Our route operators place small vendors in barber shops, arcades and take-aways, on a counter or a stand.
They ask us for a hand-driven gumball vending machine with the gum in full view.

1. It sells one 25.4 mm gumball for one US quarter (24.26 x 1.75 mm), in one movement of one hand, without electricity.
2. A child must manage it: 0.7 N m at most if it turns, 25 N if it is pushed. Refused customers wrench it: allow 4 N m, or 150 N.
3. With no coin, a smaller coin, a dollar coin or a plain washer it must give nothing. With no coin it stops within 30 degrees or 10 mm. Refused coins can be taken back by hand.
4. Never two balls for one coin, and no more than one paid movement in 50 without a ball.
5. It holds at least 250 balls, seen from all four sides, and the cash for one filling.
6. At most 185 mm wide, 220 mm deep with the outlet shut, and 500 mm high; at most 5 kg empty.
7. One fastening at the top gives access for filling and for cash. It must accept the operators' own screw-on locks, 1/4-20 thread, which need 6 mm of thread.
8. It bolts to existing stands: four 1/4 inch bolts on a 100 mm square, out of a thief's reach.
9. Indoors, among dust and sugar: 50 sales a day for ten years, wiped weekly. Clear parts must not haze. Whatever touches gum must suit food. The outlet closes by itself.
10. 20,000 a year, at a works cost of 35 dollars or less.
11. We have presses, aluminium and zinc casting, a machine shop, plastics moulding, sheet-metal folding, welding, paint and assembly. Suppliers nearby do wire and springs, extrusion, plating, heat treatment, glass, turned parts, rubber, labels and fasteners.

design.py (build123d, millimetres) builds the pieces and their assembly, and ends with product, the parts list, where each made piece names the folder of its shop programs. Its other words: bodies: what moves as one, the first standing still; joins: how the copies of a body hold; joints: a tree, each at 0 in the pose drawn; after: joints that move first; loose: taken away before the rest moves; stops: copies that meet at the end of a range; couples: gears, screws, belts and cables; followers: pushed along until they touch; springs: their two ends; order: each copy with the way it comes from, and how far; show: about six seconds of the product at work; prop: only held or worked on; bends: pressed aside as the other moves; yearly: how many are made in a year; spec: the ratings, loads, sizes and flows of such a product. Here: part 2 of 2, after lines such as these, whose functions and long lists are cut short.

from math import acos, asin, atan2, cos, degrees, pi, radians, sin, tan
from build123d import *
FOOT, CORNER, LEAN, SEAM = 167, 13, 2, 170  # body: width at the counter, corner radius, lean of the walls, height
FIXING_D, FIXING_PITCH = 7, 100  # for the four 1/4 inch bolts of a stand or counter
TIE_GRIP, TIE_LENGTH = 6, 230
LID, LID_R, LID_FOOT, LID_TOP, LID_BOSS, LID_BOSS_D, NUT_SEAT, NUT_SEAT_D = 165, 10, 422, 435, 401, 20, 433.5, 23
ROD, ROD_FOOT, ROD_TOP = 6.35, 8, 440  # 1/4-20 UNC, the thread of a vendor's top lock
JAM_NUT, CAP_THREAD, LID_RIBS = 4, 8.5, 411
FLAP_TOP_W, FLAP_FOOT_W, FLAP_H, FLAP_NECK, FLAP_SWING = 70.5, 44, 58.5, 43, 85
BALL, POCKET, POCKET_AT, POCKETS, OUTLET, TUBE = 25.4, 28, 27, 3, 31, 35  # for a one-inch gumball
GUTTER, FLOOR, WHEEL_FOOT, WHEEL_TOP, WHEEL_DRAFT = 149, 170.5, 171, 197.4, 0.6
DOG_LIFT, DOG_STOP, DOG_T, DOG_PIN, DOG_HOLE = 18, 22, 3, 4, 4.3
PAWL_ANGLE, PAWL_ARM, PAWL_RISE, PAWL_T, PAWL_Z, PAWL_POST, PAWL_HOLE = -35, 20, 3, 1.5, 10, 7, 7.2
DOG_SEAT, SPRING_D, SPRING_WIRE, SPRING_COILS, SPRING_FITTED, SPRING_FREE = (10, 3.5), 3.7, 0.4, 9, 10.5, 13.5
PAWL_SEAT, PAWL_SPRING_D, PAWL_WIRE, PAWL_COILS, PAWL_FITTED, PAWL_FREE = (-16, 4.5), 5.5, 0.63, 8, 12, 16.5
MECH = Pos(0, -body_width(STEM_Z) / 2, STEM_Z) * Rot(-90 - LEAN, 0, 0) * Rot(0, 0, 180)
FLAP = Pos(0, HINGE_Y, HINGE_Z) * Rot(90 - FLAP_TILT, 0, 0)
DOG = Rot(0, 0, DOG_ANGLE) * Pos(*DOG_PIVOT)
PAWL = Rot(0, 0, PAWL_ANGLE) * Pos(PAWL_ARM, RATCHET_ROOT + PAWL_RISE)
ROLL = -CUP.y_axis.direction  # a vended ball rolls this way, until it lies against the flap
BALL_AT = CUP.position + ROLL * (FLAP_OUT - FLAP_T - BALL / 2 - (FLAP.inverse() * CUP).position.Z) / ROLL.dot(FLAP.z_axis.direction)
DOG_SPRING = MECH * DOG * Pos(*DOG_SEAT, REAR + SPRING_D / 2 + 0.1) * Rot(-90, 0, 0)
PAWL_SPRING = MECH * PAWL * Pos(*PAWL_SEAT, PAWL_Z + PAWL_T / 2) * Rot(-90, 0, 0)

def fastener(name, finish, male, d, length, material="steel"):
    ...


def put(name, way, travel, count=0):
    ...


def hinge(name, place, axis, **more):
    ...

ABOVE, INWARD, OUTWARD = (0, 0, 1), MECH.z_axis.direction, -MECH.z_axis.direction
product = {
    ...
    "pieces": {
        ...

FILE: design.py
        "Centre rod": fastener(f"threaded rod 1/4-20 x {ROD_TOP - ROD_FOOT}", "zinc steel", True, ROD, ROD_TOP - ROD_FOOT),
        "Jam nut": fastener("jam nut 1/4-20", "zinc steel", False, ROD, JAM_NUT),
        "Cap nut": fastener("cap nut 1/4-20", "chrome", False, ROD, CAP_THREAD),

        "Strip screw": fastener("slotted truss head screw M4x6 A2", "stainless steel", True, 4, -6, "stainless steel 304"),
        "Agitator screw": {"bought": "TAPPING 2.2x6.5", "material": "stainless steel 304", "finish": "stainless steel"},
        "Tie rod": {"bought": f"ROD M3x{TIE_LENGTH}"},
        "Tie nut": {"bought": "ISO4032 M3"},
        "Housing screw": {"bought": "ISO7045 M3x8", "material": "stainless steel 304", "finish": "stainless steel"},
        "Mechanism screw": {"bought": "ISO7045 M4x10"},
        "Lock washer": {"bought": "spring lock washer M4, DIN 127 B, 4.1 x 7.6 x 0.9", "material": "spring steel", "finish": "zinc steel"},
        "Large washer": {"bought": "large washer ISO7093 M4", "material": "steel", "finish": "zinc steel"},
        "Gumball": {"bought": f"gumball {BALL}", "material": "sugar", "finish": "red plastic", "grams": 8, "prop": True},
    },
    "bodies": {
        "frame": ["Base-1"],
        "handle": ["Handle-1", "Stem-1", "Coin carrier-1", "Ratchet wheel-1", "Drive gear-1", "Large washer-6", "Lock washer-6", "Mechanism screw-6"],
        "wheel": ["Dispensing wheel-1", *(f"Agitator {name}-{k + 1}" for name in ("spring", "screw") for k in range(POCKETS))],
        "coin dog": ["Coin dog-1"], "pawl": ["Pawl-1"], "flap": ["Flap-1"], "ball": ["Gumball-1"],
    },
    "joins": [["Handle-1", "Stem-1", "overmould"]],
    "joints": [
        hinge("handle", MECH, INWARD, after={"coin dog": DOG_LIFT}),
        hinge("wheel", Pos(0, 0, WHEEL_FOOT), ABOVE),
        hinge("coin dog", MECH * DOG, INWARD, range=[0, DOG_STOP]),
        hinge("pawl", MECH * PAWL * Pos(0, 0, PAWL_Z), OUTWARD, range=[-1, 11]),  # its working stroke, with no stop at the top
        hinge("flap", FLAP, (-1, 0, 0), range=[0, FLAP_SWING], holds_by="hand"),
        {"name": "ball", "type": "slide", "on": "frame", "moves": "ball", "at": list(BALL_AT), "axis": list(ROLL), "range": [0, 65], "loose": True, "after": {"flap": FLAP_SWING}},
    ],
    "stops": [{"joint": "flap", "at": 0, "between": ["Flap-1", "Body-1"]}, {"joint": "flap", "at": FLAP_SWING, "between": ["Flap-1", "Front plate-1"]},
              {"joint": "coin dog", "at": 0, "between": ["Coin dog-1", "Coin carrier-1"]}, {"joint": "coin dog", "at": DOG_STOP, "between": ["Coin dog-1", "Front plate-1"]}],
    "couples": [{"follows": "wheel", "drive": "handle", "ratio": 1 / POCKETS, "between": ["Dispensing wheel-1", "Drive gear-1"]}],
    "followers": [{"joint": "pawl", "between": ["Pawl-1", "Ratchet wheel-1"], "toward": -1}],
    "bends": [["Washer dog-1", "Coin carrier-1"]],
    "springs": [{"copy": copy, "from": [lever, list(place.position)], "to": ["frame", list((place * Pos(0, 0, length)).position)]}
                for copy, lever, place, length in (("Lever spring-1", "coin dog", DOG_SPRING, SPRING_FITTED), ("Pawl spring-1", "pawl", PAWL_SPRING, PAWL_FITTED))],
    "order": [
        {"group": "handle", "steps": [{"put": ["Stem-1"]}, put("Handle-1", OUTWARD, 20)]},  # the handle is cast round the stem, not pushed on
        {"group": "pawl", "steps": [{"put": ["Pawl-1"]}, put("Pawl spring-1", PAWL_SPRING.z_axis.direction, 15)]},
        {"group": "mechanism", "steps": [  # its bearings, carrier and ratchet get food-grade oil
            {"put": ["Front plate-1"]}, put("@handle", OUTWARD, 45), put("Coin carrier-1", INWARD, 35), put("Coin dog-1", INWARD, 20),
            put("Lever spring-1", INWARD, 20), put("Back plate-1", INWARD, 35), put("Washer dog-1", INWARD, 20), put("Ratchet wheel-1", INWARD, 30),
            put("@pawl", INWARD, 20), put("Drive gear-1", INWARD, 15), put("Large washer", INWARD, 25, 6),
            put("Lock washer", INWARD, 25, 6), put("Mechanism screw", INWARD, 30, 6)]},
        {"group": "wheel", "steps": [{"put": ["Dispensing wheel-1"]}, put("Agitator spring", ABOVE, 20, POCKETS), put("Agitator screw", ABOVE, 45, POCKETS)]},
        {"group": "head", "steps": [
            {"put": ["Hopper-1"]}, put("@wheel", ABOVE, 65), put("Brush housing-1", ABOVE, 35), put("Housing screw", ABOVE, 30, 2),
            put("Brush spring", ABOVE, 40, 4), put("Brush strip", ABOVE, 15, 2), put("Strip screw", ABOVE, 20, 2), put("Tie rod", ABOVE, 20, 4),
            put("Corner post", ABOVE, 240, 4), put("Glass panel", ABOVE, 240, 4), put("Top frame-1", ABOVE, 20), put("Tie nut", ABOVE, 15, 4)]},
        {"group": "rod", "steps": [{"put": ["Centre rod-1"]}, put("Jam nut-1", (0, 0, -1), 25)]},
        {"put": ["Base-1"]}, put("@rod", ABOVE, 40), put("Body-1", ABOVE, 450),
        put("Gumball-1", ROLL, 40),
        put("Coin guard-1", ABOVE, 380), put("Flap-1", ABOVE, 170), put("@mechanism", MECH.y_axis.direction, 110), put("@head", ABOVE, 300),
        put("Lid-1", ABOVE, 50), put("Cap nut-1", ABOVE, 20),
    ],
    "spec": {"size": [FOOT, None, 445], "grams": 4300, "mates": [["Centre rod-1", "1/4-20"], ["Base-1", f"holes {FIXING_PITCH}"]],
             "loads": [{"joint": "handle", "newton_metres": 4},  # a hand's full force, when a coin is refused or a ball jams
                       {"on": "Lid-1", "newtons": 2000, "way": [0, 0, -1], "at": [0, 0, NUT_SEAT]}],  # the cap nut at 2.5 N m
             "work": [{"drive": "handle", "by": "hand", "out": "wheel", "travel": 360 / POCKETS, "newtons": 900}]},
    "show": [{"move": {"coin dog": DOG_LIFT}, "seconds": 0.3}, {"move": {"handle": 360}, "seconds": 2.8}, {"move": {"coin dog": 0}, "seconds": 0.2},
             {"move": {"flap": FLAP_SWING}, "seconds": 0.9}, {"move": {"ball": 65}, "seconds": 1.2}, {"move": {"flap": 0}, "seconds": 0.6}],
}
